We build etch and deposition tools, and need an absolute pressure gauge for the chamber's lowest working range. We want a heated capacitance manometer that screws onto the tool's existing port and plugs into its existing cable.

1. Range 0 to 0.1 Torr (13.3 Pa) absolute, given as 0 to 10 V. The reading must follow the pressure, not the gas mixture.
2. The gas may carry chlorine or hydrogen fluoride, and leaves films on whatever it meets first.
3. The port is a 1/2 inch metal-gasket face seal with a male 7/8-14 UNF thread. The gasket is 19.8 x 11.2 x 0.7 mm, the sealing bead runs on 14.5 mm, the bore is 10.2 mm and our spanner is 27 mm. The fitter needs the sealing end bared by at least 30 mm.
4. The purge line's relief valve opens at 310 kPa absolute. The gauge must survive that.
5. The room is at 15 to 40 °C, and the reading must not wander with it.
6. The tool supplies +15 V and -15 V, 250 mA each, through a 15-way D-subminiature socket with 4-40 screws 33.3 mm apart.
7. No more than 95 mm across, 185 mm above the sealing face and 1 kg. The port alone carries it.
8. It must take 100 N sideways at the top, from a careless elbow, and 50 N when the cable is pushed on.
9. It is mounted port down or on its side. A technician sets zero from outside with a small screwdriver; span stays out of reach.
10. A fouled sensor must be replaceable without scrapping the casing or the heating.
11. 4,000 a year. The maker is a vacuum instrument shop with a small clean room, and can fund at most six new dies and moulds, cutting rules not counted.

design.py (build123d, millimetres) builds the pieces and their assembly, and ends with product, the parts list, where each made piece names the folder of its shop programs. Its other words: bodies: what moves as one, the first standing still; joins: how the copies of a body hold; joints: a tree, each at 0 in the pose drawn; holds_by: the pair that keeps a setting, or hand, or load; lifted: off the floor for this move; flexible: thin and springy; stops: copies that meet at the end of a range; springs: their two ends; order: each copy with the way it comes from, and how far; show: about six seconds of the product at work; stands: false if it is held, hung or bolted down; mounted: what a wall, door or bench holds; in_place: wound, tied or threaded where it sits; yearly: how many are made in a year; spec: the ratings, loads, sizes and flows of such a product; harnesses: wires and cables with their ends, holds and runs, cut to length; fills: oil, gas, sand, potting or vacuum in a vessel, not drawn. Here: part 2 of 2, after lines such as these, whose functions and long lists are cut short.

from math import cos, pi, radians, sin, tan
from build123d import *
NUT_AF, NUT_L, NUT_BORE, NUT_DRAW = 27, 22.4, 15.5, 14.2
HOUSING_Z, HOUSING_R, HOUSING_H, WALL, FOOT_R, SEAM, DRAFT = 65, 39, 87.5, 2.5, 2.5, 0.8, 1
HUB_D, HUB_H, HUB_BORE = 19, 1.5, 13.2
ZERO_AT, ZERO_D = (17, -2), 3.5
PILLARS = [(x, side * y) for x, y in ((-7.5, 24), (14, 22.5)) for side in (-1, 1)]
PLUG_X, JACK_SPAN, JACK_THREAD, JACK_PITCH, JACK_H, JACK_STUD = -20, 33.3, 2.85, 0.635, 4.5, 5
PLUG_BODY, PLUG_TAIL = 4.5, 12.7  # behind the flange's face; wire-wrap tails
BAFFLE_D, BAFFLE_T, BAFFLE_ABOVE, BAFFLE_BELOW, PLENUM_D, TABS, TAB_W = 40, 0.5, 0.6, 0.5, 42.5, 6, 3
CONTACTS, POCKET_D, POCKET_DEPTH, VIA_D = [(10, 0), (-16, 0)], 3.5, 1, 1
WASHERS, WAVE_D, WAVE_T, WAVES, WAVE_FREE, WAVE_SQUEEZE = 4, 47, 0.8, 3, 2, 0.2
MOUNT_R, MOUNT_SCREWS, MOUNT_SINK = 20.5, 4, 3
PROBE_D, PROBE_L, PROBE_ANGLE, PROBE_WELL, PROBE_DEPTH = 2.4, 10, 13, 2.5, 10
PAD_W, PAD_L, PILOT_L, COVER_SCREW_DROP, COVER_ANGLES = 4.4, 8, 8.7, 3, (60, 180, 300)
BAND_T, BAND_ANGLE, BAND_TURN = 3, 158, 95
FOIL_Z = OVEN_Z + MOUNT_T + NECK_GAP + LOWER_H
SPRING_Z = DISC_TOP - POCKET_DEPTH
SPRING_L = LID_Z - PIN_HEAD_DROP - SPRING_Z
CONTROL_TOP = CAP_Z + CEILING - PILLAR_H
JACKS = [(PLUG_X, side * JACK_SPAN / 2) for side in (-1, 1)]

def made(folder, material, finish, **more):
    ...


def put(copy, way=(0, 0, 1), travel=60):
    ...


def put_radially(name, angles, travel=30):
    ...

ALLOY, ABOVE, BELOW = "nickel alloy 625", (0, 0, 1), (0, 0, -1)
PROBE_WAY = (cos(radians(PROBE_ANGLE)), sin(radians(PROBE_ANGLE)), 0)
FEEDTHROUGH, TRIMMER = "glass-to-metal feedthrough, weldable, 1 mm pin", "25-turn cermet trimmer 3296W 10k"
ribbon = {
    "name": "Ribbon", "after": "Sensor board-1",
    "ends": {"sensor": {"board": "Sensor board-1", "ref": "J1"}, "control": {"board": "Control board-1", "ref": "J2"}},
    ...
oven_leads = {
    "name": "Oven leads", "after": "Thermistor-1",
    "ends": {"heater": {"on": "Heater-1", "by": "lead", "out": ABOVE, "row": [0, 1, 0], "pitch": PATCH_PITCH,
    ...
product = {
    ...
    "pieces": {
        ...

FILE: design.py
        "Getter": {"bought": "sintered Zr-V-Fe getter ring 7.8 x 3 x 8", "material": "zirconium alloy", "finish": "dark grey metal", "grams": 1.5},
        "Getter screen": {"bought": "sintered wire mesh disc 8 x 0.3, 10 micron", "material": "stainless steel 316L", "finish": "stainless steel"},
        "Getter clip": {"bought": "self-locking internal retaining ring for an 8 mm bore", "material": "nickel alloy 718",
                        "finish": "stainless steel", "flexible": True},
        "Getter cup": made("getter_cup", "stainless steel 304L", "stainless steel"),
        "Sensor board": made("sensor_board", "FR4", "green"),
        "Oven base": made("oven_base", "aluminium 6061-T6", "aluminium"),
        # Mount, side and cap screws and the jack posts go in with thread-locker
        "Mount screw": {"bought": "ISO4762 M3x8"},
        "Oven shell": made("oven_shell", "aluminium 6061-T6", "aluminium"),
        "Heater": {"bought": "polyimide foil heater 30 V 6 W with thermal fuse", "material": "polyimide", "finish": "#c8781e plastic", "flexible": True, "grams": 3},
        "Thermistor": {"bought": f"NTC thermistor 100k, probe {PROBE_D} x {PROBE_L} with leads", "material": "epoxy", "finish": "black plastic", "grams": 0.3},
        "O-ring": {"bought": "ORING 53.5x1.5", "material": "rubber FKM"},
        "Oven cover": made("oven_cover", "PBT-GF30", "black plastic"),
        "Cover screw": {"bought": "TAPPING 2.2x8"},
        "Grommet half": made("grommet_half", "rubber EPDM", "black rubber"),
        "Foam wrap": made("foam_wrap", "foam", "dark grey foam"),
        "Foam band": made("foam_band", "foam", "dark grey foam"),
        "Foam floor": made("foam_floor", "foam", "dark grey foam"),
        "Foam top": made("foam_top", "foam", "dark grey foam"),
        "Spacer": {"bought": "steatite spacer 6 x 3.2 x 6", "material": "ceramic steatite", "finish": "white ceramic"},
        "Housing half": made("housing_half", "aluminium A380", "#a9aeb2 paint"),
        "Side screw": {"bought": "ISO10642 M3x16", "finish": "stainless steel"},
        "Control board": made("control_board", "FR4", "green"),
        "D plug": {"bought": "D-sub DA-15 male connector, straight wire-wrap tails 12.7 long, 4-40 clinch nuts", "material": "steel", "finish": "nickel", "grams": 9,
                   "threads": [{"male": False, "d": JACK_THREAD, "pitch": JACK_PITCH, "from": [0, y, 0], "to": [0, y, -PLUG_BODY]} for _, y in JACKS]},
        "Zero trimmer": {"bought": TRIMMER, "material": "PBT-GF30", "finish": "blue plastic", "grams": 1},
        "Zero trimmer screw": {"bought": TRIMMER, "material": "brass", "finish": "brass"},
        "Cap": made("cap", "aluminium A380", "#5a2a30 paint"),
        "Board screw": {"bought": "ISO7045 M3x6"},
        "Jack post": {"bought": "D-sub jack post 4-40", "material": "brass", "finish": "brass",
                      "threads": [{"male": True, "d": JACK_THREAD, "pitch": JACK_PITCH, "from": [0, 0, 0], "to": [0, 0, -JACK_STUD]}]},
        "Cap screw": {"bought": "ISO7380 M2.5x8", "finish": "blackened steel"},
        "Top overlay": made("top_overlay", "polyester film", "#aab0ae plastic"),
        "Segment overlay": made("segment_overlay", "polyester film", "#aab0ae plastic"),
        "Name label": made("label", "polyester film", "#a2a7ac plastic"),
        "Rating label": made("label", "polyester film", "#cfd0c0 plastic"),
        "Calibration label": made("calibration_label", "polyester film", "#d8d8d8 plastic"),
    },
    "bodies": {"gauge": ["Lower body-1"], "nut": ["Nut-1"], "zero": ["Zero trimmer screw-1"]},
    "joins": [
        # TIG welds at the gland and both ends of the mount flange; laser welds without filler on the capsule; one vacuum braze for the lid's sockets
        ["Gland-1", "Inlet tube-1", "weld"], ["Mount flange-1", "Inlet tube-1", "weld"],
        ["Inlet tube-1", "Lower body-1", "weld"], ["Baffle-1", "Lower body-1", "weld"],
        ["Diaphragm-1", "Lower body-1", "weld"], ["Upper body-1", "Diaphragm-1", "weld"],  # one seam through all three rims
        ["Lid-1", "Upper body-1", "weld"],  # welded while a press holds the wave washers down
        ["Getter clip-1", "Getter cup-1", "press"],  # it holds by its sprung prongs
        *[[f"Feedthrough sleeve-{i}", "Lid-1", "weld"] for i in (1, 2)],
        *[[f"Contact spring-{i}", f"Feedthrough pin-{i}", "weld"] for i in (1, 2)],  # the end coil is tacked to the pin's head
        *[[copy, "Lid-1", "braze"] for copy in ("Post-1", "Post-2", "Key pin-1", "Pump-out tube-1", "Getter cup-1")],
        *[[f"{name}-{i}", "Sensor board-1", "solder"] for name in ("Post", "Feedthrough pin") for i in (1, 2)],
        *[[copy, "Control board-1", "solder"] for copy in ("D plug-1", "Zero trimmer-1")],
        ["Oven shell-1", "Oven base-1", "press"], ["Heater-1", "Oven shell-1", "glue"], ["Thermistor-1", "Oven base-1", "glue"],
        # The foam is plain, and held by short strips of transfer tape that peel off
        ["Foam wrap-1", "Heater-1", "glue"], ["Foam top-1", "Oven cover-1", "glue"],
        *[[copy, "Oven base-1", "glue"] for copy in ("Foam floor-1", "Foam band-1", "Foam band-2")],
        *[[f"Grommet half-{i}", "Oven cover-1", "snap"] for i in (1, 2)],
        ["Top overlay-1", "Cap-1", "glue"], ["Segment overlay-1", "Cap-1", "glue"], ["Name label-1", "Housing half-1", "glue"],
        ["Rating label-1", "Housing half-2", "glue"], ["Calibration label-1", "Housing half-2", "glue"],
    ],
    "joints": [
        {"name": "nut", "type": "turn-slide", "on": "gauge", "moves": "nut", "at": [0, 0, 0], "axis": [0, 0, 1],
         "range": [-NUT_DRAW, HOUSING_Z - HUB_H - NUT_L], "holds_by": "hand", "lifted": True},
        # The trimmer has 25 turns, and its clutch slips at each end
        {"name": "zero", "type": "hinge", "on": "gauge", "moves": "zero", "at": [*ZERO_AT, CONTROL_TOP], "axis": [0, 0, 1],
         "holds_by": ["Zero trimmer screw-1", "Zero trimmer-1"]},
    ],
    "stops": [{"joint": "nut.slide", "at": -NUT_DRAW, "between": ["Nut-1", "Gland-1"]},
              {"joint": "nut.slide", "at": HOUSING_Z - HUB_H - NUT_L, "between": ["Nut-1", "Housing half-1"]}],
    "springs": [{"copy": f"Contact spring-{i + 1}", "from": ["gauge", [x, y, SPRING_Z]], "to": ["gauge", [x, y, SPRING_Z + SPRING_L]]}
                for i, (x, y) in enumerate(CONTACTS)],
    "harnesses": [ribbon, oven_leads],
    "order": [
        {"group": "lid", "steps": [
            {"put": ["Lid-1"]}, put("Post-1"), put("Post-2"), put("Key pin-1"), put("Pump-out tube-1"), put("Getter cup-1"),
            *[{"put": [f"Feedthrough {part}-{i}" for part in ("sleeve", "glass", "pin")], "from": [0, 0, 1], "travel": 40} for i in (1, 2)],
            *[put(copy, BELOW) for copy in ("Contact spring-1", "Contact spring-2", "Getter-1", "Getter screen-1", "Getter clip-1")]]},
        {"group": "sensor", "steps": [
            {"put": ["Gland-1"]}, put("Inlet tube-1"),  # welded and polished as one; the bead is capped from here on
            put("Nut-1", travel=100), put("Mount flange-1"), put("Lower body-1"), put("Baffle-1"),
            put("Diaphragm-1"), put("Upper body-1"),  # the foil comes taut in its stretching ring, and is trimmed once it is welded
            put("Gap shim-1"), put("Electrode disc-1"), *[put(f"Wave washer-{i + 1}") for i in range(WASHERS)], put("@lid"),
            # Leak test; bake at 250 C on the pump; a coil round the cup alone fires the getter at 450 C for 10 minutes; pinch, and cut off the tail
            put("Sensor board-1")]},
        # Heater and foam wrap are sheets laid once round
        {"put": ["Oven base-1"]}, put("Oven shell-1"), {"put": ["Heater-1"], "in_place": "wound"}, put("Thermistor-1", PROBE_WAY),
        put("@sensor", travel=140), *[put(f"Mount screw-{i + 1}", BELOW) for i in range(MOUNT_SCREWS)],
        # The ribbon's free plug goes up through the cover's slot as the cover goes on; then the oven leads are pressed into its hook
        {"group": "cover", "steps": [{"put": ["Oven cover-1"]}, put("O-ring-1", BELOW)]}, put("@cover"), *put_radially("Cover screw", COVER_ANGLES),
        put("Grommet half-1"), put("Grommet half-2"), {"put": ["Foam wrap-1"], "in_place": "wound"},
        *put_radially("Foam band", (BAND_TURN, BAND_TURN + 180), 60), put("Foam floor-1", BELOW, 90), put("Foam top-1"),
        *put_radially("Spacer", (0, 180)), *put_radially("Housing half", (0, 180), 60), *put_radially("Side screw", (0, 180)),
        # The top is built on the bench, the D plug's tails soldered last; ribbon and oven leads are plugged in as it goes on
        {"group": "board", "steps": [
            {"put": ["Control board-1"]}, {"put": ["Zero trimmer-1", "Zero trimmer screw-1"], "from": [0, 0, 1], "travel": 30}]},
        {"group": "top", "steps": [
            {"put": ["Cap-1"]}, put("D plug-1", BELOW), put("Jack post-1"), put("Jack post-2"),
            put("@board", BELOW), *[put(f"Board screw-{i + 1}", BELOW) for i in range(len(PILLARS))]]},
        put("@top"), *put_radially("Cap screw", (90, 270)),
        put("Top overlay-1"), put("Segment overlay-1"),  # the top overlay seals the span and coarse zero holes, and is renewed at each calibration
        put("Name label-1", (1, 0, 0)), put("Rating label-1", (-1, 0, 0)), put("Calibration label-1", (-1, 0, 0)),
    ],
    "show": [{"move": {"nut.slide": 16}, "seconds": 1}, {"move": {"nut.slide": -NUT_DRAW, "nut.turn": -720}, "seconds": 2.5},
             {"move": {"zero": 360}, "seconds": 1.5}, {"move": {"nut.slide": 0, "nut.turn": 0}, "seconds": 1}],
    "fills": [{"in": "Upper body-1", "of": "vacuum", "litres": 0.008}],
    "spec": {
        "mates": [["Gland-1", "face seal 1/2 female", [0, 0, 0], [0, 0, -1]], ["D plug-1", "D-sub DA-15"]],
        "vacuum": ["Gland-1", "Inlet tube-1", "Lower body-1", "Diaphragm-1", "Upper body-1", "Lid-1", "Key pin-1", "Getter cup-1", "Pump-out tube-1",
                   *[f"Feedthrough {part}-{i}" for part in ("sleeve", "glass", "pin") for i in (1, 2)]],
        "wetted": ["Gland-1", "Inlet tube-1", "Lower body-1", "Baffle-1", "Diaphragm-1"],
        "meets": ["Cl2", "HF"], "mbar": 0.133, "bar": 3.1, "range_c": [15, 40], "volts": 30, "watts": 7.5, "hot": {"Heater-1": 45},
        "size": [82, 78, 166],
        "loads": [{"in": "Lower body-1", "bar": 3.1}, {"on": "D plug-1", "newtons": 50, "way": [0, 0, -1]},
                  {"on": "Cap-1", "newtons": 100, "way": [0, 1, 0]}],
        "flows": [{"of": "process gas", "bar": 3.1, "in": [0, 0, 2], "out": [0, 0, FOIL_Z - BAFFLE_ABOVE / 2]}],
    },
}
